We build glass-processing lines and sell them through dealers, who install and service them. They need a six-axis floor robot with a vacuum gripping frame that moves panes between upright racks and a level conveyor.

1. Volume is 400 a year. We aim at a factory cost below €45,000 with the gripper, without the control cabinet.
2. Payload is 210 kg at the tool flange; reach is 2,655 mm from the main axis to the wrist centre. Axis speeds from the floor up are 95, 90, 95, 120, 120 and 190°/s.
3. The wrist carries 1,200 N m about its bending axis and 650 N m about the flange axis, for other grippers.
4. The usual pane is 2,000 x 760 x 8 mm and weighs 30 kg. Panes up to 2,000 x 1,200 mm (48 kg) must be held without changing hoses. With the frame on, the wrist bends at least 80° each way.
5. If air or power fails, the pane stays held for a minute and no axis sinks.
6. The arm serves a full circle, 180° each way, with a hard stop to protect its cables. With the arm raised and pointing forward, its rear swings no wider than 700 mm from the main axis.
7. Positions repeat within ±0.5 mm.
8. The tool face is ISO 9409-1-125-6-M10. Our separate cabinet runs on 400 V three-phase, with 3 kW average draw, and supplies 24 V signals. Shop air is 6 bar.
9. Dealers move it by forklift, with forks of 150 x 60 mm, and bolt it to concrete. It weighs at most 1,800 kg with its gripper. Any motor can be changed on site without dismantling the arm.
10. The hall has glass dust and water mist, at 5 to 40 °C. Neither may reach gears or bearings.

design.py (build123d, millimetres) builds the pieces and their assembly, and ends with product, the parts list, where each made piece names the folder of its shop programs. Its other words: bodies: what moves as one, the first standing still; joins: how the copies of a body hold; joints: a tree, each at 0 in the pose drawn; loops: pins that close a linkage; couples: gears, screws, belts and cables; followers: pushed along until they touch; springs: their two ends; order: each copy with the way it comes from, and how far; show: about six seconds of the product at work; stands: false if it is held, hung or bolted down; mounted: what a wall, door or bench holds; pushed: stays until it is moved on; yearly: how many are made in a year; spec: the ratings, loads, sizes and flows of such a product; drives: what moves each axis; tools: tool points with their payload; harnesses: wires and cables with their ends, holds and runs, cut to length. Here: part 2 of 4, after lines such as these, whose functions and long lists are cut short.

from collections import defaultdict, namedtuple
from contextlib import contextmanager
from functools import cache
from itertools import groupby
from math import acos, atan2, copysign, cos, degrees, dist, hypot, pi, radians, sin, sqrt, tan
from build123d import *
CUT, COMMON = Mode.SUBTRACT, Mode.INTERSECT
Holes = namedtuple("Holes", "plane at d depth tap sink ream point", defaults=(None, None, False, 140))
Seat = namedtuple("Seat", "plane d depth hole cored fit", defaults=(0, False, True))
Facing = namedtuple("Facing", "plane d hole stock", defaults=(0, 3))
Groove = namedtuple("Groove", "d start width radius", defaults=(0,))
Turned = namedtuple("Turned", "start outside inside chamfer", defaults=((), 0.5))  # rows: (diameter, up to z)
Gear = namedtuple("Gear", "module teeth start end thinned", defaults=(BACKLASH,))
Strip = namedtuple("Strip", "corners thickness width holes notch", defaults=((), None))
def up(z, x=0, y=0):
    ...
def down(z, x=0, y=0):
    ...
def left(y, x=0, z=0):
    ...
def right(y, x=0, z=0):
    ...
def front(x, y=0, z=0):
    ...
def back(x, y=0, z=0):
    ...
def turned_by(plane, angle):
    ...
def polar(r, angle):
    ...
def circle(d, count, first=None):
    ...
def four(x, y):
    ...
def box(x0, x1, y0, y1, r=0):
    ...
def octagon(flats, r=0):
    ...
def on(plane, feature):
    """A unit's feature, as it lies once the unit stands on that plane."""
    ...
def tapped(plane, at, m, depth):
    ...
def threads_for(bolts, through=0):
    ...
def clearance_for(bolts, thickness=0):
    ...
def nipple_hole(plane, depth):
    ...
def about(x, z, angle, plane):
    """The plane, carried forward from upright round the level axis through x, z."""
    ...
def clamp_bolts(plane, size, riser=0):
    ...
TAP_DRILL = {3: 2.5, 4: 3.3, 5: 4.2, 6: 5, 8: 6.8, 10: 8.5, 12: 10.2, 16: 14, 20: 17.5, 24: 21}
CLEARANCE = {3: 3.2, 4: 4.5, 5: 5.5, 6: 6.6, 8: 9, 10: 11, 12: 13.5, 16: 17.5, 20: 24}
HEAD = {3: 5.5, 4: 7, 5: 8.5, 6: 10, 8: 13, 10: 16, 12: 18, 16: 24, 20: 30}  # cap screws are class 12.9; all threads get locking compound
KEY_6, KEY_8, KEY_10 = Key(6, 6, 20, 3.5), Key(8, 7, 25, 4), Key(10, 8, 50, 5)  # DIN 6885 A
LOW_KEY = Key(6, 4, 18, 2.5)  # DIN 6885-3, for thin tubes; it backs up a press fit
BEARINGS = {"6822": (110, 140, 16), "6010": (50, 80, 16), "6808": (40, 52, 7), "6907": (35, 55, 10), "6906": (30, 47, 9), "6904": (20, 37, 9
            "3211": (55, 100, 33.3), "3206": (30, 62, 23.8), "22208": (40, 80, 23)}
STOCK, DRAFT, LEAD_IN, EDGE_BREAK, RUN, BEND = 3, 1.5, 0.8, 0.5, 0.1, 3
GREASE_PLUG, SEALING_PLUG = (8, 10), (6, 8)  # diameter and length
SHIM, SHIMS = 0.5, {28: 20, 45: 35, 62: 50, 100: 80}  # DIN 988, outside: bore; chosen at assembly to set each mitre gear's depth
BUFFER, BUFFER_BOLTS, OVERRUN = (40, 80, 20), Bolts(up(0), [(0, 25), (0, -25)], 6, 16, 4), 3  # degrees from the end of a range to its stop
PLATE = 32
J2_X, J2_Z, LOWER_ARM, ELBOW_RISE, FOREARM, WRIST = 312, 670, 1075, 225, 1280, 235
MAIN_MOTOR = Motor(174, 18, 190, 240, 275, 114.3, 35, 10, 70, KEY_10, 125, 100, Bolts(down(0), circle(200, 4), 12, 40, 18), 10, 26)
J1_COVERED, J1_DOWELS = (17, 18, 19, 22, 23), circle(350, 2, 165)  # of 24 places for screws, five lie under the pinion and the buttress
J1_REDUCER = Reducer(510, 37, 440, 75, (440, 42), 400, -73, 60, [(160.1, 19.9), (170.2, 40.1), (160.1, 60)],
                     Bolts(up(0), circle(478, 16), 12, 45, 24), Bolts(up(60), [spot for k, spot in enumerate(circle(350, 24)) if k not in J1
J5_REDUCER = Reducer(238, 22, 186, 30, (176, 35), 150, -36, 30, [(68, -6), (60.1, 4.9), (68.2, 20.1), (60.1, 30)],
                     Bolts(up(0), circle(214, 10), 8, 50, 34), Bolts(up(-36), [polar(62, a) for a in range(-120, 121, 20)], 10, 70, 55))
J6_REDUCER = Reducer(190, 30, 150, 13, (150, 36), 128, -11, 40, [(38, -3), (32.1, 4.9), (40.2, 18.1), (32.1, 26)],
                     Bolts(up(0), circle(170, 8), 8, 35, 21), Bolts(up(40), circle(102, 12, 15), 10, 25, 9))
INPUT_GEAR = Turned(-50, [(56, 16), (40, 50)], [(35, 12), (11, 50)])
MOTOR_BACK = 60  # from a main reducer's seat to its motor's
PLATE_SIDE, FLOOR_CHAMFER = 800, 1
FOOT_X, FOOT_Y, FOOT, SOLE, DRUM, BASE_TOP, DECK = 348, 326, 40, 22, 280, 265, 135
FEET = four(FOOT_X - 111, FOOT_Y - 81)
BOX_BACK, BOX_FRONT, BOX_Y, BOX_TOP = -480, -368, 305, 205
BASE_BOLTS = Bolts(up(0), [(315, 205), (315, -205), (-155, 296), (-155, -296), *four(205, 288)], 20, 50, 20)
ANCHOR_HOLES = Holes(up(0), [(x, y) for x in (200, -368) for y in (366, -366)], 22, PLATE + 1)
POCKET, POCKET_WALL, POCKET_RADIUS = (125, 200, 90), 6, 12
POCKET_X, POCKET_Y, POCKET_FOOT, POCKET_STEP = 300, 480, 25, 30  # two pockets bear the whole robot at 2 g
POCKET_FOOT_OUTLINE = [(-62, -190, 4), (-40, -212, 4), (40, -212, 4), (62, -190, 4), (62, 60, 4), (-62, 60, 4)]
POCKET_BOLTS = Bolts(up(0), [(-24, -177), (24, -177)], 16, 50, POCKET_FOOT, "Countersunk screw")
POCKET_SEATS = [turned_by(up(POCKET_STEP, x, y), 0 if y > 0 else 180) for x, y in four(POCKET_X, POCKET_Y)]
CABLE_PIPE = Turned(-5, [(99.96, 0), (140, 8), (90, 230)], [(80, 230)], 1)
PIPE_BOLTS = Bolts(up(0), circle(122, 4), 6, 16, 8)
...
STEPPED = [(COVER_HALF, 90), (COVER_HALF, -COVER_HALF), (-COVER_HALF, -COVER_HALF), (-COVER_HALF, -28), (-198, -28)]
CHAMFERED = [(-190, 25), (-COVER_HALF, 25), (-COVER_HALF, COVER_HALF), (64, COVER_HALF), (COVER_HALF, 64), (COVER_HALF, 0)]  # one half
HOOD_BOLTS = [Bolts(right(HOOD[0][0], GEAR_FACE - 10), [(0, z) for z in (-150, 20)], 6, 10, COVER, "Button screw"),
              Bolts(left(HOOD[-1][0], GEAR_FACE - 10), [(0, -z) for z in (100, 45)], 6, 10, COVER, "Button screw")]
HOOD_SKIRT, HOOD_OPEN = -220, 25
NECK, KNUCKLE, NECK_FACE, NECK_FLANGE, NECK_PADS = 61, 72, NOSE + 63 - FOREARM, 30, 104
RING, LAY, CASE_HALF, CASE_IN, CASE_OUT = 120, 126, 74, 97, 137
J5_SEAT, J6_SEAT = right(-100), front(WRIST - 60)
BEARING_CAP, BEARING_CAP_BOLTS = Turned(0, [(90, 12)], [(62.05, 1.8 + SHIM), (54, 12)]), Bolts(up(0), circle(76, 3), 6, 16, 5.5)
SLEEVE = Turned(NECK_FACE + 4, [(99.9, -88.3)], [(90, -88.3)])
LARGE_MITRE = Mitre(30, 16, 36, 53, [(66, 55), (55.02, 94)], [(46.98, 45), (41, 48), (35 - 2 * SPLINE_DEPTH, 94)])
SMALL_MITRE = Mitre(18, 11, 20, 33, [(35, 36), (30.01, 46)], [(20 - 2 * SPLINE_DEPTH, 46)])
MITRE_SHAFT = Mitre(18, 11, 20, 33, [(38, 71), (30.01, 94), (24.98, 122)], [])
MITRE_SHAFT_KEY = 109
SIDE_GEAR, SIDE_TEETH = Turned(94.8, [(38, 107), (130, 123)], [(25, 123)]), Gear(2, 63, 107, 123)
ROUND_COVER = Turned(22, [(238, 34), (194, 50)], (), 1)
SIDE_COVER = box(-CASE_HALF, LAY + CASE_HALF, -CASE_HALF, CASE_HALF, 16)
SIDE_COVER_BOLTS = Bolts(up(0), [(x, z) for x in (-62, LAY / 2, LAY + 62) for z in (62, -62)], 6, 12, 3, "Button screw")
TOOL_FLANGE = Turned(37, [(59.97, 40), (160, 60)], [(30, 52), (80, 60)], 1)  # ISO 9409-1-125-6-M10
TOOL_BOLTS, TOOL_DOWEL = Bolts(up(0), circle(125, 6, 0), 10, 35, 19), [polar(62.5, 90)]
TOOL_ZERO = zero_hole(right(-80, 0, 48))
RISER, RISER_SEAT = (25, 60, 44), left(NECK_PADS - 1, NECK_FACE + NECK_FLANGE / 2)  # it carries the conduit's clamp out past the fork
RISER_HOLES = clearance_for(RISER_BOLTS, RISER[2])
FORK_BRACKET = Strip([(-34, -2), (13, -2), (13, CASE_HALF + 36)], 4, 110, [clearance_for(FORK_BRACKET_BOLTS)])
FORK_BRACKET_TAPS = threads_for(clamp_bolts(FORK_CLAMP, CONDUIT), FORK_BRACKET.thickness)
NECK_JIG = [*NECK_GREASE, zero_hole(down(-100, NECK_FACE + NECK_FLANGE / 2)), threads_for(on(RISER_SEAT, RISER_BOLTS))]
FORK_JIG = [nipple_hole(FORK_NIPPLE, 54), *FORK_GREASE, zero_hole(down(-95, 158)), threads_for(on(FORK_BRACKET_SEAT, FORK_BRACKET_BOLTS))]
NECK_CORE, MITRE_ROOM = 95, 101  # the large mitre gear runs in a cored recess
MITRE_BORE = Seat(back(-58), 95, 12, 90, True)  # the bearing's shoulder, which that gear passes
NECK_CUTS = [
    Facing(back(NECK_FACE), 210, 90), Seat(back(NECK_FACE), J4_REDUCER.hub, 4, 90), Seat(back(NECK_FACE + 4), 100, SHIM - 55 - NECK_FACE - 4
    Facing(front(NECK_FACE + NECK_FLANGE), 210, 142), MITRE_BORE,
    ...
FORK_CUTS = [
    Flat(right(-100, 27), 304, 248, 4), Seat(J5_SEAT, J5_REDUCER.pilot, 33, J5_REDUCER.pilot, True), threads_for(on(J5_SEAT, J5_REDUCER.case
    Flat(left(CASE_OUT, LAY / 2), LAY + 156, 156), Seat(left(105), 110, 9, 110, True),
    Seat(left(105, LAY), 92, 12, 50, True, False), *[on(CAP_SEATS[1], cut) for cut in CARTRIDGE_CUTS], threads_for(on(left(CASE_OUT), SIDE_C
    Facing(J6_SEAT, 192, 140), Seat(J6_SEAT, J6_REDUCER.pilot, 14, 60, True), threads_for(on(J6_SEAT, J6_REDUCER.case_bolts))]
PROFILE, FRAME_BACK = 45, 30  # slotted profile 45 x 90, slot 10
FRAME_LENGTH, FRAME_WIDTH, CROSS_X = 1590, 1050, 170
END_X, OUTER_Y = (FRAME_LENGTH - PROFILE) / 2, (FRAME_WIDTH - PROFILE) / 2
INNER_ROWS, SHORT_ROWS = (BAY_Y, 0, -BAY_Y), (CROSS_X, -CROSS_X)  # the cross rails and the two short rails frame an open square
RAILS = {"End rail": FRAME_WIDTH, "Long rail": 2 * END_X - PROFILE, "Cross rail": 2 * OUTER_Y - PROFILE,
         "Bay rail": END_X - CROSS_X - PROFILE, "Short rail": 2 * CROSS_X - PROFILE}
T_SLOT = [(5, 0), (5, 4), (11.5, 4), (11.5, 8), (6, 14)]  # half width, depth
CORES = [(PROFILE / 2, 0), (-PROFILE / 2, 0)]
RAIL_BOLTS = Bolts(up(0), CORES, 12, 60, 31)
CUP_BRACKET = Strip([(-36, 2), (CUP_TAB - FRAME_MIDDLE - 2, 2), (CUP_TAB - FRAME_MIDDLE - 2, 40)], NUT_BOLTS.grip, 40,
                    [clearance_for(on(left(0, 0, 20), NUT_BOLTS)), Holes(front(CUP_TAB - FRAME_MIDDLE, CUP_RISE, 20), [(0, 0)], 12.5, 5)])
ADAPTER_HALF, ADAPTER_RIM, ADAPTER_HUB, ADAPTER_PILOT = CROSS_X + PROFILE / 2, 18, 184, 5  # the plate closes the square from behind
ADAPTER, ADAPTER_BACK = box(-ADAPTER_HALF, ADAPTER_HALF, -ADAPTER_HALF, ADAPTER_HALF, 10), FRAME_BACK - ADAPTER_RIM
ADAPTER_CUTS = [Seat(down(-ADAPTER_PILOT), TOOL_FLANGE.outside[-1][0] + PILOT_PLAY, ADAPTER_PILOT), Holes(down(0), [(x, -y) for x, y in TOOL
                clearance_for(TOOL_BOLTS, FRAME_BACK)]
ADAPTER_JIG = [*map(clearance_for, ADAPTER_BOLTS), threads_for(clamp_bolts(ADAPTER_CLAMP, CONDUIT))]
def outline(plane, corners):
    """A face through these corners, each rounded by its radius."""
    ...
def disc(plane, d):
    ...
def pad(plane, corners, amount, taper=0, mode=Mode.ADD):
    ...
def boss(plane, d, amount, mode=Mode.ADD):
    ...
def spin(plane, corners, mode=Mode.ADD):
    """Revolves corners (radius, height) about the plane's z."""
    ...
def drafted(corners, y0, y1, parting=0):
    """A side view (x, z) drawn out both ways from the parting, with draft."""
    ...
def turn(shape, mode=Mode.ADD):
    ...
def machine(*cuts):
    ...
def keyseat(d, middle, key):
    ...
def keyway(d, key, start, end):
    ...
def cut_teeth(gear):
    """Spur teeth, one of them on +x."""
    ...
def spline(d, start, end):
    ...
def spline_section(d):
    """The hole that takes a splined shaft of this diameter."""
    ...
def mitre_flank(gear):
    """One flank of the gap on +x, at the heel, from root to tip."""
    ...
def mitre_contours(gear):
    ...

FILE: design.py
def mitre_gear(gear):
    outer, inner = mitre_contours(gear)
    spin(up(0), outer + inner[::-1])
    flank = mitre_flank(gear)
    section = flank + [Vector(p.X, -p.Y, p.Z) for p in flank[::-1]]
    gap = Solid.make_loft([Wire.make_polygon([p * s for p in section]) for s in (0.55, 1.15)], True)
    add([Rot(0, 0, (k + 0.5) * 360 / gear.teeth) * gap for k in range(gear.teeth)], mode=CUT)


def beside(corners, by):
    """An open run of corners moved to its left, and which way it turns at each."""
    spots = [Vector(*c[:2]) for c in corners]
    ways = [(b - a).normalized() for a, b in zip(spots, spots[1:])]
    moved = []
    for p, a, b in zip(spots, ways[:1] + ways, ways + ways[-1:]):
        q = p + Vector(-a.Y - b.Y, a.X + b.X) * (by / (1 + a.dot(b)))
        moved.append((q.X, q.Y, (a.cross(b).Z > 1e-6) - (a.cross(b).Z < -1e-6)))
    return moved


def bend_radius(strip):
    return max(BEND, 1.25 * strip.thickness)


def strip_side(strip, side):
    half = side * strip.thickness / 2
    return [(x, y, way and bend_radius(strip) + strip.thickness / 2 - way * half) for x, y, way in beside(strip.corners, half)]


def cover_strip(axis):
    start, end = COVER_SPANS[axis]
    if axis == "Wrist":
        corners = [c[:2] for c in beside([(HOOD[0][0], HOOD_SKIRT), *HOOD[1:-1], (HOOD[-1][0], HOOD_OPEN)], COVER / 2)]
        seat = Plane(front(start).location.inverse())
        return Strip(corners, COVER, end - start, [clearance_for(on(seat, bolts)) for bolts in HOOD_BOLTS], (HOOD[0][1] - HOOD_SKIRT, 105))
    corners = {"J1": [(x, -y) for x, y in STEPPED], "J2": STEPPED, "J3": CHAMFERED}[axis]
    return Strip(corners, COVER, end - start, [clearance_for(on(up(-start), COVER_BOLTS[1]))] * (axis == "J3"))


def cover_side(axis):
    """The flat wall that closes a stepped cover, and its holes; y runs from the motor's flange to its tail."""
    start, end = COVER_SPANS[axis]
    return box(STEPPED[-1][0], 90 + COVER, -end, -start), clearance_for(COVER_BOLTS[1]._replace(plane=up(0)))


def lid_outline(axis):
    corners = strip_side(cover_strip(axis), 1)
    if axis == "Wrist":
        return corners + [(corners[-1][0], HOOD_SKIRT, 10)]
    if axis == "J3":
        return corners[:-1] + [(x, -y, r) for x, y, r in corners[-2::-1]]
    return [(STEPPED[-1][0], 90 + COVER), (90 + COVER, 90 + COVER)] + corners[1:]


# ---------------------------------------------------------------- castings: the skin with its stock, the room inside, and the machined piece
def casting(skin, rooms, cuts):
    with BuildPart() as part:
        add(skin)
        for room in rooms:
            add(room, mode=CUT)
        machine(*cuts)
    return part.part


@cache
def base_skin():
    with BuildPart() as part:
        spin(up(0), [(0, 10), (DRUM + 40, 10), (DRUM + 39, SOLE + 1), (DRUM + 2, SOLE + 3, 34), (DRUM - 4, BASE_TOP + STOCK), (0, BASE_TOP + STOCK)])
        pad(up(STOCK), box(-FOOT_X, FOOT_X, -FOOT_Y, FOOT_Y, 30), SOLE - STOCK, DRAFT)
        for x, y in FEET:
            pad(down(STOCK, x, y), box(-110, 110, -80, 80, 29), 2 * STOCK, 5)
            pad(up(SOLE - 1, x, y), box(-110, 110, -80, 80, 29), FOOT - SOLE + 1, DRAFT)
        for seat in POCKET_SEATS:
            pad(seat, box(-66, 66, -216, -100, 10), FOOT, -5, CUT)
        pad(up(SOLE - 1), box(250, FOOT_X - 3, -125, 125, 22), 30, 20)  # locating pad
        pad(up(20), box(-95, 140, -320, -200, 14), 170, DRAFT)  # pad for the rating plate
        pad(up(STOCK), box(BOX_BACK + 20, -100, -245, 245, 20), BOX_TOP + 7, DRAFT)  # cable duct
        pad(up(STOCK), box(BOX_BACK - 20, BOX_FRONT, -BOX_Y - 5, BOX_Y + 5, 12), BOX_TOP - STOCK, DRAFT)  # connector box
        pad(back(BOX_BACK), box(-400, 400, -300, 50), 40, mode=CUT)
        lobe = [(240, -125), (320, -45), (415, -35), (415, 35), (320, 45), (240, 125)]  # stops the turret's dog
        rib = [(240, -30), (270, -22), (285, -15), (285, 15), (270, 22), (240, 30)]
        loft([outline(up(130), rib), outline(up(BASE_TOP - 22), lobe), outline(up(BASE_TOP + STOCK), lobe)], ruled=True)
    return part.part


@cache
def base_room():
    with BuildPart() as part:
        pad(front(BOX_BACK + 14), box(-229, 229, 14, 200, 15), 340)
        pad(up(14), box(-80, 122, -304, -200, 10), 160)
        boss(up(0), 2 * DRUM - 4, BASE_TOP, CUT)
        for x in (-45, 45):
            pad(right(-200, x), box(-30, 30, 30, DECK - 25, 12), 95)
        spin(up(0), [(0, -40), (264, -40), (264, DECK - 13, 15), (80, DECK - 13), (74, DECK - 18), (46, DECK - 18, 8), (46, DECK + STOCK), (75, DECK + STOCK), (78, DECK - 2),
                     (262, DECK - 2, 15), (262, 180, 10), (226, 190), (226, 206), (217, 206), (217, 228), (255, 228), (255, 300), (0, 300)])
        pad(front(BOX_BACK - 40), box(-110, 110, 24, DECK - 22, 15), 300)
        pad(front(BOX_BACK - 40), box(-290, 290, 24, 182, 15), BOX_FRONT - BOX_BACK + 22)
        pad(on(TRUNK_SEAT, TRUNK_BOLTS).plane, box(-20, 20, -48, 48, 8), -24, mode=CUT)
    return part.part


def make_base():
    return casting(base_skin(), [base_room()], [BASE_TOOLING, *BASE_CUTS, *BASE_JIG])


@cache
def turret_skin():
    with BuildPart() as part:
        for angle, way in J2_STOPS:
            for depth, lug in ((72, [(BUFFER[2], 292, 4), (46, 292, 15), (100, 225, 60)]), (90, [(BUFFER[2], 218, 4), (104, 208, 30)])):  # the lug, and its root on the cheek
                pad(about(J2_X, J2_Z, angle, right(52)), [(way * u, v, r) for u, v, r in ((BUFFER[2], 170, 0), *lug, (118, 130, 0))], depth)
        boss(J2_SEAT.offset(STOCK), 396, 60, CUT)
        for seat in HANGER_SEATS:
            pad(up(TURRET_FOOT, seat.origin.X), box(-47, 47, seat.origin.Y - STOCK, -140, 10), 61, DRAFT)
            pad(down(342, seat.origin.X), box(-70, 70, 130, -seat.origin.Y - 46), 33, DRAFT, CUT)
        spin(up(0), [(0, TURRET_FOOT), (TURRET_DISC, TURRET_FOOT), (TURRET_DISC - 1, 310, 6), (215, 310, 10), (205, TURRET_DECK, 10), (84, TURRET_DECK, 5),
                     (80, TURRET_BOSS, 4), (0, TURRET_BOSS)])
        spin(J2_SEAT, [(0, STOCK), (194, STOCK), (195, 0), (CHEEK_RADIUS, 0, 4), (CHEEK_RADIUS, -CHEEK, 8), (GUARD_RADIUS + 8, -CHEEK, 8),
                       (GUARD_RADIUS, -GUARD, 6), (0, -GUARD)])
        loft([outline(up(305), [(100, -190), (190, -180), (258, -55), (258, -2), (100, -2)]),
              outline(up(560), [(190, -118), (385, -118), (440, -55), (440, -2), (190, -2)])], ruled=True)  # buttress
        loft([outline(up(z), [(x - 30, -10), (x, -10), (x - 3, y), (x - 27, y)]) for x, y, z in ((256, 72, 305), (310, 60, 380), (380, -3, 478))], ruled=True)  # its heel
        beam = [(TAIL, 300), (TAIL_FRONT, 300), (TAIL_FRONT, 590, 80), (135, 590, 40), (135, 420), (250, 420), (250, 850), (PIVOT_X - 5, PIVOT_Z + EAR - 4), (PIVOT_X - EAR + 6, PIVOT_Z),
                (TAIL, TAIL_TOP + 20)]
        pad(right(-6), beam, BEAM)
        pad(up(740), box(-215, -115, -34, 12, 8), 34)  # equipment pad
        pad(right(400), [(-385, 300), (-200, 300), (PIVOT_X + EAR - 6, PIVOT_Z + 15), (PIVOT_X - EAR + 4, PIVOT_Z)], BEAM)
        for seat in EAR_SEATS:
            boss(seat.offset(STOCK), 2 * EAR, -53)
        pad(right(380), box(TAIL, TAIL_FRONT, 300, TAIL_TOP, 8), 400)
        pad(up(TURRET_FOOT), [(-397, -140, 20), (-190, -140), (-190, 60), (-60, 200), (20, 200), (20, 450, 25), (-397, 450, 25)], PLATFORM - TURRET_FOOT, DRAFT)
        pad(down(PLATFORM + 1), [(-235, -345, 15), (-235, -235, 15), (-50, -285, 15), (-50, -345, 15)], 48, 3, CUT)
        jaw = DOG_WIDTH / 2 / cos(radians(DOG_SWING))
        pad(DOG_SEAT, [(s * (jaw + drop * tan(radians(DOG_SWING))), drop) for s, drop in ((1, 0), (1, 160), (-1, 160), (-1, 0))], 40, mode=CUT)  # the dog's notch
        pad(up(TURRET_FOOT, *J1_MOTOR_AT), box(-92, 92, -92, 92, 14), 440 + STOCK - TURRET_FOOT, 1.1)  # J1 motor tower
        for spot, angle in zip(J1_REDUCER.hub_bolts.at[-3:], (180, 45)):  # wells for the screws beside the tower
            pad(turned_by(up(TURRET_DECK, *spot), angle), box(-15, 61, -15, 15, 14), 130, -1.1, CUT)
        pad(TURRET_CLAMPS[0].offset(-50), box(-17, 17, -42, 42, 8), 50, DRAFT)
    return part.part


@cache
def turret_room():
    with BuildPart() as part:
        loft([outline(up(325), [(170, -157), (196, -157), (252, -52), (252, -24), (170, -24)]),
              outline(up(540), [(204, -94), (336, -94), (384, -50), (384, -24), (204, -24)])], ruled=True)  # the buttress is a closed box
        boss(up(0), 410, TURRET_DECK, CUT)
        boss(right(10, 250, 410), 56, 50)  # its core comes out here
        spin(J2_SEAT, [(0, 20), (207, 20), (207, -CHEEK - 2), (176, -CHEEK - 2), (172, -150), (0, -150)], CUT)
        spin(up(0), [(0, 240), (197, 240), (197, 282), (146, 282), (146, 330, 5), (67, 330), (67, 343), (49, 343), (49, 400), (0, 400)])
        spin(up(0, *J1_MOTOR_AT), [(0, 292), (62, 292), (62, 419), (54, 419), (54, 470), (0, 470)])
        spin(J2_SEAT, [(0, 40), (152, 40), (152, -14), (147, -14), (144, -22, 4), (52, -22), (52, -MOTOR_BACK - STOCK), (126, -MOTOR_BACK - STOCK),
                       (130, -48), (150, -48, 6), (153, -160), (0, -160)])
        pad(right(-48, J2_X, J2_Z), [(-125, 45), (-200, 45), (-200, -85), (-110, -85)], 90)  # the motor's cables leave the guard here
        pad(right(-GUARD + 14, J2_X, J2_Z), box(-38, 38, 131, 170, 6), 60, mode=CUT)  # tab at the top of the guard's mouth
        pad(right(10), [(-225, 622, 15), (-20, 622, 15), (90, 700, 15), (100, 775, 15), (-225, 712, 15)], 32)  # ribs the beam
        for seat in EAR_SEATS:
            boss(seat.offset(10), 44, -85)
        pad(right(370), box(TAIL + TAIL_WALL, TAIL_FRONT - TAIL_WALL, TURRET_FOOT + 18, TAIL_TOP - TAIL_WALL, 10), 376)
        pad(right(420, (TAIL + TAIL_FRONT) / 2, 365), box(-25, 25, -40, 40, 24), 480)
        pad(DOG_SEAT, box(-24, 24, -30, 22, 8), -48, mode=CUT)
    return part.part


def make_turret():
    return casting(turret_skin(), [turret_room()], [*TURRET_TOOLING, *TURRET_CUTS, TURRET_HUB_HOLES, *TURRET_JIG])


def inset(corners, by):
    """A closed, anticlockwise outline moved inward."""
    moved = beside([corners[-1], *corners, corners[0]], by)[1:-1]
    return [(x, y, c[2] - way * by if len(c) > 2 else 0) for (x, y, way), c in zip(moved, corners)]


def arm_body(wall):
    with BuildPart() as part:
        drafted(inset(ARM_SIDE, wall), 80, 380, ARM_PARTING)
        pad(front(-300), inset(ARM_FRONT, wall), 600, mode=COMMON)
        sides = [f for f in part.faces() if abs(f.normal_at().Y) > 0.5]
        rims = [e for f in sides for e in f.edges()]
        fillet([e for e in rims if sum(e.is_same(other) for other in rims) == 1], ARM_EDGE - wall / 2)
    return part.part


def crank_plane(y):
    return turned_by(right(y), CRANK_ANGLE)


@cache
def lower_arm_skin():
    with BuildPart() as part:
        add(arm_body(0))
        for z, face, _, _ in ARM_HUBS:
            spin(right(face, 0, z), [(0, -10), (176, -10), (170, STOCK), (0, STOCK)])
        drafted(box(EYE[0] - 57, EYE[0] + 80, EYE[1] - 57, EYE[1] + 57, 56), BALANCER_Y - 56, BALANCER_Y + 56 + STOCK, ARM_PARTING)  # clevis
        for z, flanks, inner, outer, y, height in ((0, J2_LUG, 200, 298, 100, 72), (0, J2_LUG, 210, 262, 100, 92), (LOWER_ARM, J3_LUG, 190, 275, 170, 52)):  # they meet the buffers
            pad(right(y, 0, z), [(*polar(r, 90 - flanks[k]), 5) for r, k in ((inner, 1), (outer, 1), (outer, 0), (inner, 0))], height, 1)
    return part.part


@cache
def lower_arm_room():
    with BuildPart() as part:
        add(arm_body(ARM_WALL))
        pad(crank_plane(225), box(146, 300, -220, 220), 80, mode=CUT)
        pad(crank_plane(300), box(128, 300, -72, 72, 20), 220, mode=CUT)
        for (z, face, seat, unit), lug in zip(ARM_HUBS, (J2_LUG, J3_LUG)):
            boss(left(face, 0, z), 320, 28, CUT)
            pad(about(0, z, sum(lug) / 2, right(face + 28)), box(-75, 75, 100, 325, 30), 28, mode=CUT)  # backs the lug
            boss(left(face, 0, z), ARM_FLANGE, 30 + STOCK, CUT)
            boss(left(seat - 18, 0, z), 324, 150, CUT)
            spin(left(0, 0, z), [(0, face - 50), (unit.hub / 2 - STOCK, face - 50), (unit.hub / 2 - STOCK, face + 3), (92, face + 3), (90, face + 9), (62, face + 9),
                                 (62, face + 23), (90, face + 23), (92, face + 36), (125, face + 36), (125, seat + STOCK), (145, seat + STOCK), (153, seat + 12), (153, 420), (0, 420)])
        for z in ARM_WINDOWS:
            pad(left(ARM_OUTER - 30, ARM_CABLE_X, z), box(-36, 36, -112, 112, 35), 84)
    return part.part


@cache
def clevis_slot():
    with BuildPart() as part:
        pad(crank_plane(BALANCER_Y + 24), box(160, 300, -230, 230), 48)
        boss(right(BALANCER_Y + 24, *EYE), 118, 48)
        pad(crank_plane(BALANCER_Y + 24), [(160, -70), (160, 70), (145, 20), (145, -20)], 48)  # clears the eye's shank at both stops
        spin(EYE_PIN_SEAT, [(0, 95), (55, 95), (53, STOCK), (22, STOCK), (22, -112), (34, -112), (34, -160), (0, -160)])
    return part.part


def make_lower_arm():
    return casting(lower_arm_skin(), [lower_arm_room(), clevis_slot()], [*ARM_TOOLING, *ARM_CUTS, *ARM_JIG])


@cache
def forearm_skin():
    rear = GEAR_FACE - STOCK
    with BuildPart() as web:
        drafted(WEB_SIDE, -SIDE, 95)
        pad(front(-250), WEB_FRONT, 950, mode=COMMON)
        drafted(box(rear - 10, 370, -92, 56, 10), -SIDE, 60)
        pad(up(-450), ELBOW_PLAN, 600, mode=COMMON)
    with BuildPart() as part:
        spin(front(0), [(0, rear), (160, rear), (160, -62, 22), (TUBE, -52, 8), (TUBE, NOSE + STOCK), (0, NOSE + STOCK)])
        pad(up(-200), [(-200, 1 - SIDE), (-40, 1 - SIDE), (-40, -TUBE_FLAT), (880, -TUBE_FLAT, 80), (945, -TUBE - 2), (1000, -TUBE - 2),
                       (1000, TUBE + 2), (945, TUBE + 2), (880, TUBE_FLAT, 80), (-200, TUBE_FLAT)], 400, mode=COMMON)
        add(web.part)
        spin(J3_SEAT, [(0, STOCK), (187, STOCK), (188, ELBOW_BACK - J3_SEAT.origin.Y, 8), (0, ELBOW_BACK - J3_SEAT.origin.Y)])
        pad(J3_MOTOR_SEAT.offset(-STOCK), box(-91, 91, -91, 91, 10), 30)
        pad(front(rear), [(-164, -92, 10), (-60, -165, 10), (60, -165, 10), (100, -92, 10), (100, 105, 10), (15, 186, 10), (-50, 186, 10), (-164, 60, 10)], 26)
        drafted(box(rear - 15, -76, -84, 58, 8), -163, 10)  # over the J5 pinion
        pad(back(rear), box(-200, 200, -200, 200), 60, mode=CUT)
        drafted(box(92, 250, 0, 124, 12), -10, TUBE_FLAT)  # ledge for the cable bracket
        for angle, way in J3_STOPS:
            lug = [(way * u, v, 6) for u, v in ((BUFFER[2] - 5, 194), (BUFFER[2] - 5, 280), (52, 280), (88, 194))]
            pad(about(0, -ELBOW_RISE, angle, left(80)), [(u, -v, r) for u, v, r in lug], 76, DRAFT)
        for x in (370, 455):  # equipment pads
            drafted(box(x - 14, x + 14, 90, TUBE + 7, 4), -52, 52)
        drafted(box(925, 960, 80, 142, 6), -62, 62)
        for x0, x1, top, y in ((-70, 25, 71, 2 - SIDE), (43, 140, 65, 1 - SIDE), (110, 134, 74, -120)):  # collar of the harness's channel, rib and boss
            drafted(box(x0, x1, 40, top, 5), y, 10)
        for y in (-22, -2, 18):  # ribs behind the flange
            pad(right(y + 4), [(-132, 150), (-114, 150), (-114, 166, 3), (-132, 178)], 8)
        for angle, half, top in ((sum(J3_LUG) / 2, 22, J3_MARK), (112, 10, 200)):  # lugs on the elbow ring
            pad(about(0, -ELBOW_RISE, angle, right(J3_SEAT.origin.Y - 2)), box(-half, half, 170, top, 4), 32)
        pad(right(-SIDE + 1), box(10, 100, -22, 26, 6), 15, 5)  # valve pad and its bosses
        for x, z in ((0, 18), (98, -48), (220, -62), (260, -62)):
            spin(right(-SIDE + 1, x, z), [(0, 0), (14, 0), (12, 11, 2), (0, 11)])
    return part.part


@cache
def forearm_room():
    inside = TUBE - TUBE_WALL
    with BuildPart() as web:
        pad(right(80), [(8, 40, 8), (8, -250), (167, -250), (229, -178, 300), (480, -55), (355, -30), (355, 40, 8)], 220)
        pad(front(0), [(-134, 50), (-134, -100, 20), (-45, -305), (90, -305), (90, 50)], 500, mode=COMMON)
        pad(up(-450), [(0, -140), (280, -140), (298, -118), (326, -118), (358, -98), (500, -98), (500, 150), (0, 150)], 600, mode=COMMON)
    with BuildPart() as part:
        spin(front(0), [(0, -40), (inside, -40, 15), (inside, 880, 40), (92, NOSE - 50, 8), (40, NOSE - 50), (40, NOSE - 36), (92, NOSE - 36, 3),
                        (92, NOSE - 19), (97, NOSE - 19), (97, NOSE + 80), (0, NOSE + 80)])
        pad(up(-150), box(-60, 1100, TUBE_WALL - TUBE_FLAT, TUBE_FLAT - TUBE_WALL), 300, mode=COMMON)
        add(web.part)
        pad(right(150), [(-100, -90), (169, -90, 122), (169, -300), (-100, -300)], 300, mode=CUT)
        boss(left(48, 0, -ELBOW_RISE), 404, 100, CUT)
        pad(up(86), box(-60, 270, -50, 22, 20), 40, mode=CUT)  # under the eyebolts
        for seat in EYEBOLT_SEATS:
            boss(seat, 46, -50, CUT)
            boss(seat, 46, 30)
        pad(up(-150), box(-90, 0, -150, CHANNEL_Y + 32, 12), 300, mode=CUT)
        spin(front(0), [(0, -220), (90, -220), (90, -66, 6), (37, -66), (37, -53), (34, -53), (34, -30), (0, -30)])
        for axis, at in WRIST_MOTOR_AT.items():
            boss(front(-220, *at), 76, 220 + WHEEL_FACES[axis] + 33)
    return part.part


@cache
def elbow_room():
    with BuildPart() as part:
        pad(right(ELBOW_BACK, 0, -ELBOW_RISE), [(-260, -220), (60, -220), (155, -75, 120), (155, 120, 110), (-100, 120, 10), (-100, 58, 10), (-260, 58)], 246)
        pad(J3_MOTOR_SEAT.offset(-STOCK), box(-91, 91, -91, 140, 10), 30, mode=CUT)
        pad(right(CHANNEL_Y + 21), [(-60, 110), (-12, 110), (-12, -134), (-170, -134), (-170, -86), (-60, -86, 60)], 42)  # the harness goes down here
        pad(right(-52, 0, -ELBOW_RISE), box(-260, 0, 0, 120), 144)
        spin(J3_SEAT, [(0, 60), (189, 60), (188, STOCK), (145, STOCK), (145, -11), (140, -11), (137, -20), (52, -20), (52, -80), (0, -80)])
    return part.part


def make_forearm():
    return casting(forearm_skin(), [forearm_room(), elbow_room()], [*FOREARM_TOOLING, *FOREARM_CUTS, *FOREARM_JIG])


@cache
def wrist_neck_skin():
    shoulder = NECK_FACE + NECK_FLANGE + STOCK
    with BuildPart() as part:
        spin(front(0), [(0, NECK_FACE - STOCK), (100, NECK_FACE - STOCK), (100, shoulder), (69, shoulder), (67, -180, 30), (NECK, -155, 30), (NECK, 0), (0, 0)])
        pad(front(NECK_FACE + 1), box(-NECK_PADS, NECK_PADS, -57, 57, 4), NECK_FLANGE - 2)
        spin(left(0), [(0, -64 - STOCK), (KNUCKLE, -64 - STOCK), (KNUCKLE, 64, 10), (47, 66, 5), (47, 93 + STOCK), (0, 93 + STOCK)])
    return part.part


@cache
def wrist_neck_room():
    with BuildPart() as part:
        core, waist, recess = NECK_CORE / 2, MITRE_BORE.hole / 2, MITRE_ROOM / 2
        spin(front(0), [(0, NECK_FACE - 50), (core, NECK_FACE - 50), (core, -63), (waist, -58), (waist, -50), (recess, -48), (recess, -34), (core, -30), (core, 0), (0, 0)])
        spin(left(0), [(0, -110), (46, -110), (46, -53), (50, -53), (50, 50, 4), (27, 50), (27, 140), (0, 140)])
    return part.part


def make_wrist_neck():
    return casting(wrist_neck_skin(), [wrist_neck_room()], [*NECK_CUTS, *NECK_JIG])


@cache
def wrist_fork_skin():
    face = J6_SEAT.origin.X + STOCK
    with BuildPart() as part:
        pad(right(CASE_IN + 1), [(80, 0, 38), (150, -95), (face, -95), (face, 95), (150, 95)], CASE_IN + 80)  # wedge that clears the neck at 125 degrees
        pad(front(0), [(-100, -96, 60), (110, -96, 70), (110, 96, 70), (-100, 96, 60)], 200, mode=COMMON)
        boss(J5_SEAT.offset(STOCK), 2 * RING, -32 - STOCK)
        pad(J5_SEAT.offset(STOCK), [(30, -114), (face, -72), (face, 72), (30, 114)], -32 - STOCK)
        boss(left(52, LAY), 94, 50)
        pad(left(CASE_IN), SIDE_COVER, CASE_OUT + STOCK - CASE_IN)
    return part.part

@cache
def wrist_fork_room():
    with BuildPart() as part:
        boss(right(-66), 180, 80)
        boss(left(90), 104, 20)
        for x in (0, LAY):
            boss(left(105, x), 135, 80)
        spin(left(0, LAY), [(0, -33), (31, -33, 4), (31, 50), (27, 50), (27, 96), (43, 96), (43, 110), (0, 110)])
        spin(front(0), [(0, LAY), (30.5, LAY), (32, 164), (72, 164), (72, 220), (0, 220)])
    return part.part


def make_wrist_fork():
    return casting(wrist_fork_skin(), [wrist_fork_room()], [*FORK_CUTS, *FORK_JIG])


@cache
def balancer_housing_skin():
    with BuildPart() as part:
        spin(front(0), [(0, BARREL_BACK), (68, BARREL_BACK), (70, BARREL_BACK + 12), (118, BARREL_BACK + 14, 12), (BARREL / 2, BARREL_BACK + 50, 25),
                        (BARREL / 2, BARREL_FRONT), (0, BARREL_FRONT)])
        pad(front(BARREL_FRONT + STOCK), octagon(COLLAR, 12), -42)
        for seat in TRUNNION_SEATS:
            spin(seat, [(0, -51), (52, -51), (45, STOCK), (0, STOCK + 1.5)])
    return part.part


@cache
def balancer_housing_room():
    with BuildPart() as part:
        spin(front(0), [(0, BARREL_BACK - 60), (42, BARREL_BACK - 60), (42, BARREL_BACK + 28), (112, BARREL_BACK + 28, 8), (BARREL_BORE / 2, BARREL_BACK + 56, 15),
                        (BARREL_BORE / 2, BARREL_FRONT + 70), (0, BARREL_FRONT + 70)])
    return part.part


def make_balancer_housing():
    return casting(balancer_housing_skin(), [balancer_housing_room()], [*BARREL_CUTS, *BARREL_JIG])


# ---------------------------------------------------------------- turned pieces and gears
def turned_piece(shape, *cuts):
    with BuildPart() as part:
        turn(shape)
        machine(*cuts)
    return part.part


def keyed_gear(shape, teeth, key, bore=0):
    with BuildPart() as part:
        turn(shape)
        cut_teeth(teeth)
        keyway(bore or min(shape.inside)[0], key, shape.start, shape.outside[-1][1])
    return part.part


def splined_mitre_gear(gear, d):
    with BuildPart() as part:
        mitre_gear(gear)
        extrude(spline_section(d), gear.hub[-1][1], dir=(0, 0, 1), mode=CUT)
    return part.part


def wheel_teeth(axis):
    return Gear(WRIST_MODULE, WHEEL_TEETH, WHEEL_FACES[axis], WHEEL_FACES[axis] + WHEEL_WIDTH)


def pinion_teeth(axis):
    return Gear(WRIST_MODULE, PINION_TEETH, PINION_ENDS[axis] - WHEEL_WIDTH - 2, PINION_ENDS[axis])


def shaft_shape(axis):
    """0.03 over size under its wheel, true under its bearings, 0.03 under beyond them."""
    s = SHAFTS[axis]
    rows = [(s.d, WHEELS[axis].start)] * (s.start < WHEELS[axis].start) + [(s.d + 0.03, s.seat), (s.d, s.journal), (s.d - 0.03, s.end)]
    return Turned(s.start, rows, (), 1.5)


def shaft_keyseat(axis):
    return keyseat(SHAFTS[axis].d, SHAFTS[axis].key, LOW_KEY)


def shaft_spline(axis):
    s = SHAFTS[axis]
    return spline(s.d, s.end - s.spline, s.end)


def spline_relief(axis):
    return Groove(SHAFTS[axis].d - 4.6 * SPLINE_MODULE, shaft_spline(axis).start - HOB_ROOM, HOB_ROOM + 3, 3)


def drive_shaft(axis, *cuts):
    s = SHAFTS[axis]
    with BuildPart() as part:
        turn(shaft_shape(axis))
        if s.bore:
            boss(up(s.start), s.bore, s.end - s.start, CUT)
        machine(spline_relief(axis), shaft_keyseat(axis), *cuts)
        cut_teeth(shaft_spline(axis))
    return part.part


NEEDLE_SEAT = [Holes(down(SHAFTS["J5"].start), [(0, 0)], NEEDLES[1] + 0.5, NEEDLES_X - 2 - SHAFTS["J5"].start),
               Holes(down(SHAFTS["J5"].start), [(0, 0)], NEEDLES[1] - 0.02, NEEDLES_X + NEEDLES[2] - SHAFTS["J5"].start, ream=True)]  # N6
PIPE_HOLES, CENTRE_HOLES = clearance_for(PIPE_BOLTS), clearance_for(CENTRE_BOLTS, CENTRE_TEETH.end)
GUIDE_HOLES = [clearance_for(GUIDE_BOLTS), nipple_hole(GUIDE_NIPPLE, 12), Holes(GUIDE_NIPPLE, [(0, 0)], 3, 32)]
PIN_HOLES, BEARING_CAP_HOLES = clearance_for(PIN_BOLTS, 12), clearance_for(BEARING_CAP_BOLTS, 12)
ROUND_COVER_CUTS = [Seat(down(ROUND_COVER.start), J5_REDUCER.nose[0] + 0.05, 16), Holes(down(ROUND_COVER.start), J5_REDUCER.case_bolts.at, CLEARANCE[8], 13)]
MITRE_SHAFT_CUTS = [keyseat(25, MITRE_SHAFT_KEY, KEY_6), tapped(up(MITRE_SHAFT.hub[-1][1]), [(0, 0)], 8, 19)]
TOOL_FLANGE_CUTS = [clearance_for(J6_REDUCER.hub_bolts, 20), threads_for(on(up(60), TOOL_BOLTS), 20), Holes(up(60), TOOL_DOWEL, 10, 13, ream=True)]


def make_cable_pipe():
    return turned_piece(CABLE_PIPE, PIPE_HOLES)


def make_centre_gear():
    with BuildPart() as part:
        turn(CENTRE_GEAR)
        cut_teeth(CENTRE_TEETH)
        machine(CENTRE_HOLES)
    return part.part


def make_j1_pinion():
    return keyed_gear(J1_PINION, J1_PINION_TEETH, KEY_10)


def make_j4_pinion():
    return keyed_gear(PINIONS["J4"], pinion_teeth("J4"), KEY_8)


def make_j5_pinion():
    return keyed_gear(PINIONS["J5"], pinion_teeth("J5"), KEY_8)


def make_j6_pinion():
    return keyed_gear(PINIONS["J6"], pinion_teeth("J6"), KEY_8)


def make_j4_wheel():
    return keyed_gear(WHEELS["J4"], wheel_teeth("J4"), LOW_KEY, SHAFTS["J4"].d)


def make_j5_wheel():
    return keyed_gear(WHEELS["J5"], wheel_teeth("J5"), LOW_KEY, SHAFTS["J5"].d)


def make_j6_wheel():
    return keyed_gear(WHEELS["J6"], wheel_teeth("J6"), LOW_KEY, SHAFTS["J6"].d)


def make_j4_shaft():
    return drive_shaft("J4", J4_RING_GROOVE)


def make_j5_shaft():
    return drive_shaft("J5", *NEEDLE_SEAT)


def make_j6_shaft():
    return drive_shaft("J6", CIRCLIP_GROOVE)


def make_side_gear():
    return keyed_gear(SIDE_GEAR, SIDE_TEETH, KEY_6)


def make_large_mitre_gear():
    return splined_mitre_gear(LARGE_MITRE, SHAFTS["J5"].d)


def make_small_mitre_gear():
    return splined_mitre_gear(SMALL_MITRE, SHAFTS["J6"].d)


def make_mitre_shaft():
    with BuildPart() as part:
        mitre_gear(MITRE_SHAFT)
        machine(*MITRE_SHAFT_CUTS)
    return part.part


def make_bearing_cap():
    return turned_piece(BEARING_CAP, BEARING_CAP_HOLES)


def make_bearing_sleeve():
    return turned_piece(SLEEVE)


def make_round_cover():
    return turned_piece(ROUND_COVER, *ROUND_COVER_CUTS)


def make_tool_flange():
    return turned_piece(TOOL_FLANGE, *TOOL_FLANGE_CUTS, TOOL_ZERO)


# ---------------------------------------------------------------- balancer
def make_balancer_end_plate():
    with BuildPart() as part:
        pad(up(0), octagon(COLLAR, 12), END_PLATE)
        boss(down(0), END_SPIGOT, END_STEP)
        machine(END_PLATE_VENTS, *END_PLATE_CUTS)
    return part.part


def make_rod_guide():
    return turned_piece(GUIDE, *GUIDE_HOLES)


def make_balancer_rod():
    return turned_piece(ROD, ROD_RELIEF, TOMMY_HOLE)


def make_spring_plate():
    return turned_piece(SPRING_PLATE)


def coil_spring(coil):
    return turned_piece(Turned(0, [(coil.outer, coil.fitted)], [(coil.outer - 2 * coil.wire, coil.fitted)], 0))


def make_balancer_spring():
    return coil_spring(SPRINGS["Balancer spring"])


def make_balancer_spring_middle():
    return coil_spring(SPRINGS["Balancer spring middle"])


def make_balancer_spring_inner():
    return coil_spring(SPRINGS["Balancer spring inner"])


def make_rod_eye():
    with BuildPart() as part:
        pad(up(-EYE_WIDTH / 2), EYE_OUTLINE, EYE_WIDTH)
        machine(*EYE_CUTS)
    return part.part


def make_trunnion_bush():
    return turned_piece(BUSH)


def make_trunnion_pin():
    return turned_piece(TRUNNION_PIN, PIN_GROOVE, PIN_HOLES, *PIN_GREASE)


def make_eye_pin():
    return turned_piece(EYE_PIN, PIN_HOLES)


def make_eye_spacer():
    return turned_piece(EYE_SPACER)


# ---------------------------------------------------------------- plates and sheet
def moved(points, by):
    return [(p[0] + by[0], p[1] + by[1], *p[2:]) for p in points]


def window(size, at):
    return moved(box(-size[0] / 2, size[0] / 2, -size[1] / 2, size[1] / 2, 3), at)


FLOOR_OUTLINE = window((PLATE_SIDE, PLATE_SIDE), (0, 0))
FLOOR_CUTS = [ANCHOR_HOLES, threads_for(BASE_BOLTS, PLATE)]
PANEL_WINDOWS = [*[window((SOCKET_WINDOW, socket.window), socket.at) for socket in SOCKETS.values()], window(BATTERY_WINDOW, BATTERY_AT)]
PANEL_HOLES = [clearance_for(PANEL_BOLTS), Holes(up(PANEL), AIR_PORTS, 16.5, PANEL + 1)]
PANEL_TAPS = [threads_for(on(up(PANEL, *at), bolts), PANEL) for at, bolts in
              [*[(socket.at, SOCKET_BOLTS[name]) for name, socket in SOCKETS.items()], (BATTERY_AT, BATTERY_BOLTS), (BOARD_AT, BOARD_BOLTS)]]


def plate(face, thickness, *cuts):
    with BuildPart() as part:
        extrude(face, thickness)
        machine(*cuts)
    return part.part


def bent(strip):
    with BuildPart() as part:
        pad(up(0), strip_side(strip, 1) + strip_side(strip, -1)[::-1], strip.width)
        if strip.notch:  # clears the J3 motor's cover
            pad(up(strip.notch[1], *strip.corners[0]), box(-5, 5, -1, strip.notch[0]), strip.width, mode=CUT)
        machine(*strip.holes)
    return part.part


def make_floor_plate():
    with BuildPart() as part:
        pad(up(-PLATE), FLOOR_OUTLINE, PLATE)
        chamfer(part.edges().filter_by(Plane.XY), FLOOR_CHAMFER)
        machine(*FLOOR_CUTS)
    return part.part


def make_fork_pocket():
    length, width, height = POCKET
    with BuildPart() as part:
        with BuildSketch(Plane.YZ):
            RectangleRounded(width, height, POCKET_RADIUS)
            RectangleRounded(width - 2 * POCKET_WALL, height - 2 * POCKET_WALL, POCKET_RADIUS - POCKET_WALL, mode=CUT)
        extrude(amount=length / 2, both=True)
    return part.part


def make_pocket_foot():
    return plate(outline(up(0), POCKET_FOOT_OUTLINE), POCKET_FOOT, clearance_for(POCKET_BOLTS))


def make_pocket_hanger():
    return plate(outline(up(0), HANGER_OUTLINE), HANGER, clearance_for(HANGER_BOLTS))


def make_j1_dog():
    return plate(outline(up(0), DOG_OUTLINE), DOG, DOG_HOLE)


def make_connector_panel():
    with BuildPart() as part:
        pad(up(0), PANEL_OUTLINE, PANEL)
        chamfer(part.edges().group_by(Axis.Z)[-1], EDGE_BREAK)
        for corners in PANEL_WINDOWS:
            pad(up(0), corners, PANEL, mode=CUT)
        machine(*PANEL_HOLES, *PANEL_TAPS)
    return part.part


def make_backup_board():
    return plate(outline(up(0), window(BOARD, (0, 0))), BOARD_BOLTS.grip, clearance_for(BOARD_BOLTS))


def make_arm_cover():
    return plate(disc(up(0), ARM_COVER), ARM_COVER_BOLTS.grip, clearance_for(ARM_COVER_BOLTS))


def make_balancer_cap():
    return plate(disc(up(0), CAP), CAP_BOLTS.grip, clearance_for(CAP_BOLTS))


def make_side_cover():
    return plate(outline(up(0), SIDE_COVER), SIDE_COVER_BOLTS.grip, clearance_for(SIDE_COVER_BOLTS))


def make_motor_plate():
    return plate(outline(front(GEAR_FACE - MOTOR_PLATE), MOTOR_PLATE_OUTLINE), MOTOR_PLATE, *MOTOR_PLATE_CUTS, *map(threads_for, HOOD_BOLTS))


def make_cable_bracket():
    return bent(CABLE_BRACKET._replace(holes=[*CABLE_BRACKET.holes, BRACKET_TAPS]))


def make_trunk_bracket():
    return bent(TRUNK_BRACKET._replace(holes=[*TRUNK_BRACKET.holes, TRUNK_TAPS]))


def make_service_bracket():
    return bent(SERVICE_BRACKET)


def make_fork_bracket():
    return bent(FORK_BRACKET._replace(holes=[*FORK_BRACKET.holes, FORK_BRACKET_TAPS]))


def make_clamp_riser():
    return plate(outline(up(0), box(-RISER[0] / 2, RISER[0] / 2, -RISER[1] / 2, RISER[1] / 2)), RISER[2], RISER_HOLES)


def make_j1_cover():
    return bent(cover_strip("J1"))


def make_j2_cover():
    return bent(cover_strip("J2"))


def make_j1_cover_side():
    corners, holes = cover_side("J1")
    return plate(outline(up(0), corners), COVER, holes)


def make_j2_cover_side():
    corners, holes = cover_side("J2")
    return plate(outline(up(0), corners), COVER, holes)


def make_j3_cover():
    return bent(cover_strip("J3"))


def make_wrist_cover():
    return bent(cover_strip("Wrist"))


def make_stepped_cover_end():
    return plate(outline(up(0), lid_outline("J2")), COVER)


def make_j3_cover_end():
    return plate(outline(up(0), lid_outline("J3")), COVER)


def make_wrist_cover_end():
    return plate(outline(up(0), lid_outline("Wrist")), COVER)


# ---------------------------------------------------------------- vacuum frame
def rail_section():
    """The profile's outline, 90 along x, and its voids."""
    half, slot = PROFILE / 2, [(-w, d) for w, d in T_SLOT] + T_SLOT[::-1]
    side = [(x + w, d - half) for x in (-half, half) for w, d in slot] + [(PROFILE, -half, 3)] + [(PROFILE - d, w) for w, d in slot] + [(PROFILE, half, 3)]
    middle = [(8.5, -20), (8.5, -13.5), (14, -7), (14, 7), (8.5, 13.5), (8.5, 20)]
    voids = [middle + [(-x, -y) for x, y in middle]] + [moved(box(-3, 3, -3, 3, 1), at) for at in four(PROFILE - 5.5, half - 5.5)]
    return side + [(-c[0], -c[1], *c[2:]) for c in side], voids


def rail_bolts(name):
    """The screws that pass through a rail into the cores of those that butt on it."""
    def group(plane, stations):
        return RAIL_BOLTS._replace(plane=plane, at=[(x, z) for z in stations for x, _ in CORES])

    inner, outer = left(-PROFILE / 2), right(PROFILE / 2)
    return {"End rail": [group(inner, (OUTER_Y, *INNER_ROWS, -OUTER_Y))], "Long rail": [group(inner, (CROSS_X, -CROSS_X))],
            "Cross rail": [group(inner, SHORT_ROWS), group(outer, INNER_ROWS)]}.get(name, [])


def rail_cuts(name):
    ends = [] if name == "End rail" else [up(RAILS[name] / 2), down(-RAILS[name] / 2)]
    return [*[threads_for(on(end, RAIL_BOLTS)) for end in ends], *[clearance_for(bolts, PROFILE) for bolts in rail_bolts(name)]]


def rail(name):
    outer, voids = rail_section()
    start = up(-RAILS[name] / 2)
    with BuildPart() as part:
        pad(start, outer, RAILS[name])
        for void in voids:
            pad(start, void, RAILS[name], mode=CUT)
        for x, y in CORES:
            boss(up(start.origin.Z, x, y), TAP_DRILL[RAIL_BOLTS.m], RAILS[name], CUT)
        machine(*rail_cuts(name))
    return part.part


def make_end_rail():
    return rail("End rail")


def make_long_rail():
    return rail("Long rail")


def make_cross_rail():
    return rail("Cross rail")


def make_bay_rail():
    return rail("Bay rail")


def make_short_rail():
    return rail("Short rail")


def make_cup_bracket():
    return bent(CUP_BRACKET)


def make_adapter_plate():
    with BuildPart() as part:
        pad(up(ADAPTER_BACK), ADAPTER, ADAPTER_RIM)
        chamfer(part.edges().filter_by(Plane.XY), EDGE_BREAK)
        boss(down(ADAPTER_BACK), ADAPTER_HUB, ADAPTER_BACK + ADAPTER_PILOT)
        chamfer(part.edges().group_by(Axis.Z)[0], EDGE_BREAK)
        machine(*ADAPTER_CUTS, *ADAPTER_JIG)
    return part.part


# ---------------------------------------------------------------- bought parts
@cache
def make_screw(head, m, length):
    with BuildPart() as part:
        top, crown = {"Screw": (m, [(m / 2, 0), (HEAD[m] / 2, 0), (HEAD[m] / 2, m)]),
                      "Button screw": (0.55 * m, [(m / 2, 0), (0.875 * m, 0), (0.8 * m, 0.22 * m), (0.4 * m, 0.55 * m)]),
                      "Countersunk screw": (0, [(m / 2, -0.62 * m), (1.12 * m, 0)])}[head]
        spin(up(0), [(0, -length), (m / 2, -length), *crown, (0, top)])
        pad(up(top), circle(m * (0.92 if head == "Screw" else 0.72), 6), -m * (0.55 if head == "Screw" else 0.35), mode=CUT)
    return part.part


@cache
def make_ring(bore, outside, width, chamfer=0.4):
    return turned_piece(Turned(0, [(outside, width)], [(bore, width)] if bore else (), chamfer))


@cache
def make_bearing_ring(size, inner):
    bore, outside, width = BEARINGS[size]
    race, rib = (bore + 0.35 * (outside - bore)) / 2 + (0 if inner else 0.03), (outside - bore) / 12
    seat, lead = (bore / 2, 0.5) if inner else (outside / 2, -0.5)
    with BuildPart() as part:
        spin(up(0), [(race, 0), (race, width / 3 - 0.03 * (not inner)), (race + rib, width / 3 - 0.03 * (not inner)), (race + rib, 2 * width / 3 + 0.03 * (not inner)),
                     (race, 2 * width / 3 + 0.03 * (not inner)), (race, width), (seat + lead, width), (seat, width - 0.5), (seat, 0.5), (seat + lead, 0)])
    return part.part


def make_needle_bearing():
    return make_ring(NEEDLES[0] + 0.03, NEEDLES[1] + 0.02, NEEDLES[2])


def make_circlip():
    with BuildPart() as part:
        add(make_ring(*CIRCLIP, 0))
        pad(up(0), box(-CIRCLIP[1], 0, -2, 2), CIRCLIP[2], mode=CUT)
    return part.part


def make_shim(outside):
    return make_ring(SHIMS[outside] + 0.1, outside - 0.1, SHIM, 0)


@cache
def make_o_ring(bore):
    with BuildPart() as part:
        Torus(bore / 2 + 1.5, 1.5)
    return part.part


@cache
def make_key(key):
    with BuildPart() as part:
        with BuildSketch(Plane.XY.offset(-key.sunk)):
            SlotOverall(key.length, key.width)
        extrude(amount=key.height)
    return part.part


@cache
def make_nut(m, flats, height):
    with BuildPart() as part:
        pad(up(0), circle(flats / cos(pi / 6), 6, 0), height)
        boss(up(0), m, height, CUT)
    return part.part


def motor_bosses(motor):
    return [threads_for(bolts) for bolts in COVER_BOLTS.values()] if motor is MAIN_MOTOR else []


def power_socket(motor):
    return back(-motor.square / 2 - 8, 0, 25 - motor.stator)


def encoder_socket(motor):
    return back(-motor.cap / 2 - 10, 0, 16 - motor.length)


def shaft_thread(motor):
    return tapped(up(motor.out), [(0, 0)], motor.draw, 3 * motor.draw)


def make_stator(motor):
    half = motor.square / 2
    with BuildPart() as part:
        pad(down(0), box(-half, half, -half, half, 10), motor.flange)
        pad(down(0), octagon(motor.square, 6), motor.stator)
        turn(Turned(-1, [(motor.pilot - 0.03, 4)]))
        boss(power_socket(motor), motor.socket, -10)
        for holes in motor_bosses(motor):
            for at in holes.at:
                boss(Plane(holes.plane.location * Pos(*at)), 20, -5)
        machine(*motor_bosses(motor), clearance_for(motor.bolts), Facing(up(-2.4), motor.seal + 7, motor.seal - 1))
        turn(Turned(-motor.stator, [(half + 0.2, -30), (motor.shaft + 10.1, 4)], (), 0), CUT)
    return part.part


def make_rotor(motor):
    shape = Turned(10 - motor.length, [(motor.shaft, 0.1 - motor.stator), (motor.square / 2, -30.1), (motor.shaft + 10, motor.collar), (motor.shaft - 0.01, motor.out)])
    return turned_piece(shape, motor_keyseat(motor), shaft_thread(motor))


def motor_keyseat(motor):
    return keyseat(motor.shaft, (motor.collar + motor.out) / 2, motor.key)


def make_brake(motor):
    with BuildPart() as part:
        pad(down(-motor.stator), octagon(motor.square - 2, 6), motor.brake - motor.stator)
        boss(down(0), motor.shaft + RUN, motor.brake, CUT)
    return part.part


def make_encoder(motor):
    with BuildPart() as part:
        spin(up(0), [(0, -motor.length), (motor.cap / 2, -motor.length, 4), (motor.cap / 2, -motor.brake), (0, -motor.brake)])
        boss(encoder_socket(motor), 14, -14)
        boss(down(0), motor.shaft + 2, motor.length - 8, CUT)
    return part.part


def carrier_shape(unit, play=0):
    return Turned(unit.back - 99 * play, [(unit.hub + 2 * play, 2 - play), (unit.hub + 12 + 2 * play, unit.height - 2 + play), (unit.hub + 2 * play, unit.face + play)], (), 0 if play else 0.8)


def make_reducer_case(unit):
    with BuildPart() as part:
        turn(Turned(-unit.spigot, [(unit.pilot - 0.05, 0), (unit.d, unit.height), unit.nose], (), 1))
        turn(carrier_shape(unit, RUN), CUT)
        machine(clearance_for(unit.case_bolts, max(unit.height, unit.case_bolts.grip)))
        if unit is J5_REDUCER:  # its lid carries the input's outer bearing
            machine(Holes(up(unit.nose[1]), [(x, -y) for x, y in unit.hub_bolts.at], 18, 6))
    return part.part


def carrier_holes(unit):
    return clearance_for(unit.hub_bolts, unit.face - unit.back) if unit is J5_REDUCER else threads_for(unit.hub_bolts)


def make_reducer_carrier(unit):
    with BuildPart() as part:
        turn(carrier_shape(unit._replace(hub=unit.hub - 0.05)))
        if unit is J5_REDUCER:
            turn(Turned(unit.back - 5, [(97.97, unit.back + 1)]))
        if unit is J6_REDUCER:
            machine(Seat(up(unit.face), 60, 3.5))
        if unit is J1_REDUCER:
            machine(Holes(up(unit.face), J1_DOWELS, 12, 20))
        turn(Turned(unit.back - 5, unit.bore, (), 0), CUT)
        machine(carrier_holes(unit))
    return part.part


J1_INPUT_HOLES = threads_for(on(up(CENTRE_GEAR_Z), CENTRE_BOLTS))
J5_INPUT_THREAD, J6_INPUT_THREAD = tapped(down(-51), [(0, 0)], 10, 25), tapped(down(-28), [(0, 0)], 8, 20)


def make_j1_input():
    return turned_piece(Turned(-20, [(160, 20), (170, 40), (160, CENTRE_GEAR_Z)], [(100, CENTRE_GEAR_Z - 5), (110, CENTRE_GEAR_Z)]), J1_INPUT_HOLES)


def make_input_gear():
    with BuildPart() as part:
        turn(INPUT_GEAR)
        keyway(MAIN_MOTOR.shaft, KEY_10, INPUT_GEAR.start, 10)
    return part.part


def make_j4_input():
    d, mouth, plain = SHAFTS["J4"].d, -84, 42  # the shaft's O-ring seals in the plain bore behind the spline
    with BuildPart() as part:
        turn(Turned(mouth, [(J4_SEAL[0], 10), (78, 30), (70, 50)], [(d - 2 * SPLINE_DEPTH, -4), (40, 50)], 1))
        spin(up(mouth), [(0, 0), (d / 2 + 6, 0), (d / 2 + 1.5, 4.5), (d / 2 + 0.25, 8.5), (d / 2 + 0.25, plain), (0, plain + d / 2)], CUT)
        extrude(up(mouth) * spline_section(d), -4 - mouth, dir=(0, 0, 1), mode=CUT)
    return part.part


def splined_input(shape, thread):
    with BuildPart() as part:
        turn(shape)
        cut_teeth(spline(shape.outside[0][0], shape.start, shape.outside[0][1] - 1))
        machine(thread)
    return part.part


def make_j5_input():
    return splined_input(Turned(-51, [(34.98, SHIM - 6), (60, 5), (68, 20), (60, 30)]), J5_INPUT_THREAD)


def make_j6_input():
    return splined_input(Turned(-28, [(19.98, SHIM - 3), (32, 5), (40, 18), (32, 25)]), J6_INPUT_THREAD)


def make_buffer():
    return plate(outline(up(0), window(BUFFER[:2], (0, 0))), BUFFER[2], clearance_for(BUFFER_BOLTS, BUFFER[2]))


def make_eyebolt_plug():
    with BuildPart() as part:
        turn(Turned(-12, [(20, 0), (43, 6)], (), 1.5))
        pad(up(6), circle(9.3, 6), -8, mode=CUT)
    return part.part


def make_dog_screw():
    with BuildPart() as part:
        turn(DOG_SCREW)
        pad(up(DOG_SCREW.outside[-1][1]), circle(11.5, 6), -8, mode=CUT)
    return part.part


def make_grease_nipple():
    with BuildPart() as part:  # DIN 71412 A
        spin(up(0), [(0, -5.5), (3, -5.5), (3, 3), (2.2, 5), (3.25, 8), (2, 10), (0, 10)])
        pad(up(0), circle(8, 6), 3)
    return part.part


def make_grease_plug():
    m, length = GREASE_PLUG
    with BuildPart() as part:
        boss(down(0), m, length)
        pad(down(0), circle(0.58 * m, 6), m / 2, mode=CUT)
    return part.part

def make_earth_lock_washer():
    return make_ring(*LOCK_WASHER, 0)


def make_sealing_plug():
    return make_ring(0, *SEALING_PLUG)


@cache
def make_cable_clamp(size):
    r = size / 2
    with BuildPart() as part:
        pad(front(-12), [(-r - 18, 0), (r + 18, 0), (r + 18, 6), (r + 5, 6), (r + 5, size + 11, r), (-r - 5, size + 11, r), (-r - 5, 6), (-r - 18, 6)], 24)
        boss(front(-12, 0, r + 6), size, 24, CUT)
        machine(clearance_for(clamp_bolts(up(0), size)))
    return part.part


def make_panel_socket(name):
    length = SOCKETS[name].length
    with BuildPart() as part:
        pad(up(0), window((SOCKET_WIDTH, length + 20), (0, 0)), SOCKET_FLANGE)
        pad(up(0), window((SOCKET_WIDTH, length), (0, 0)), SOCKET_HEIGHT)
        pad(down(0), window((SOCKET_WINDOW - 1, length - 15), (0, 0)), PANEL + 5)
        pad(up(SOCKET_HEIGHT), window((SOCKET_WINDOW - 1, length - 9), (0, 0)), -12, mode=CUT)
        machine(clearance_for(SOCKET_BOLTS[name]))
    return part.part


def make_cabinet_plug(name):
    socket = SOCKETS[name]
    with BuildPart() as part:  # with the stub of the cabinet's cable
        pad(up(0), window((SOCKET_WIDTH, socket.length), (0, 0)), 55)
        pad(down(0), window((SOCKET_WINDOW - 1, socket.length - 9), (0, 0)), 12)
        turn(Turned(54, [(socket.cable + 10, 85), (socket.cable, 165)], (), 1))
    return part.part


def make_bulkhead_union():
    return turned_piece(Turned(-20, [(16, 0), (20, 14)], [(5, 14)]))


def make_signal_coupler():
    return turned_piece(Turned(-20, [(12, -13), (16, 0), (20, 4), (14, 14)]))


def make_air_coupling():
    with BuildPart() as part:
        turn(Turned(-22, [(16, 0), (28, 75), (20, 100), (14, 180)], [(5, 180)]))
    return part.part


def make_battery_box():
    with BuildPart() as part:
        pad(up(0), window((182, 84), (0, 0)), BATTERY_BOLTS.grip)
        pad(down(0), window((148, 74), (0, 0)), 40)
        machine(clearance_for(BATTERY_BOLTS))
    return part.part


def make_board_spacer():
    with BuildPart() as part:
        pad(up(0), circle(6.4, 6), SPACER)
        boss(down(0), 3, 4)
        boss(up(SPACER), 3, -6, CUT)
    return part.part


def make_slot_nut():
    with BuildPart() as part:
        half = [(4.8, -1), (4.8, -4), (11, -4), (11, -7.8), (5.7, -13.5)]
        pad(front(-32), half + [(-y, z) for y, z in half[::-1]], 64)
        machine(Holes(up(0), CORES, 8, 15))
    return part.part
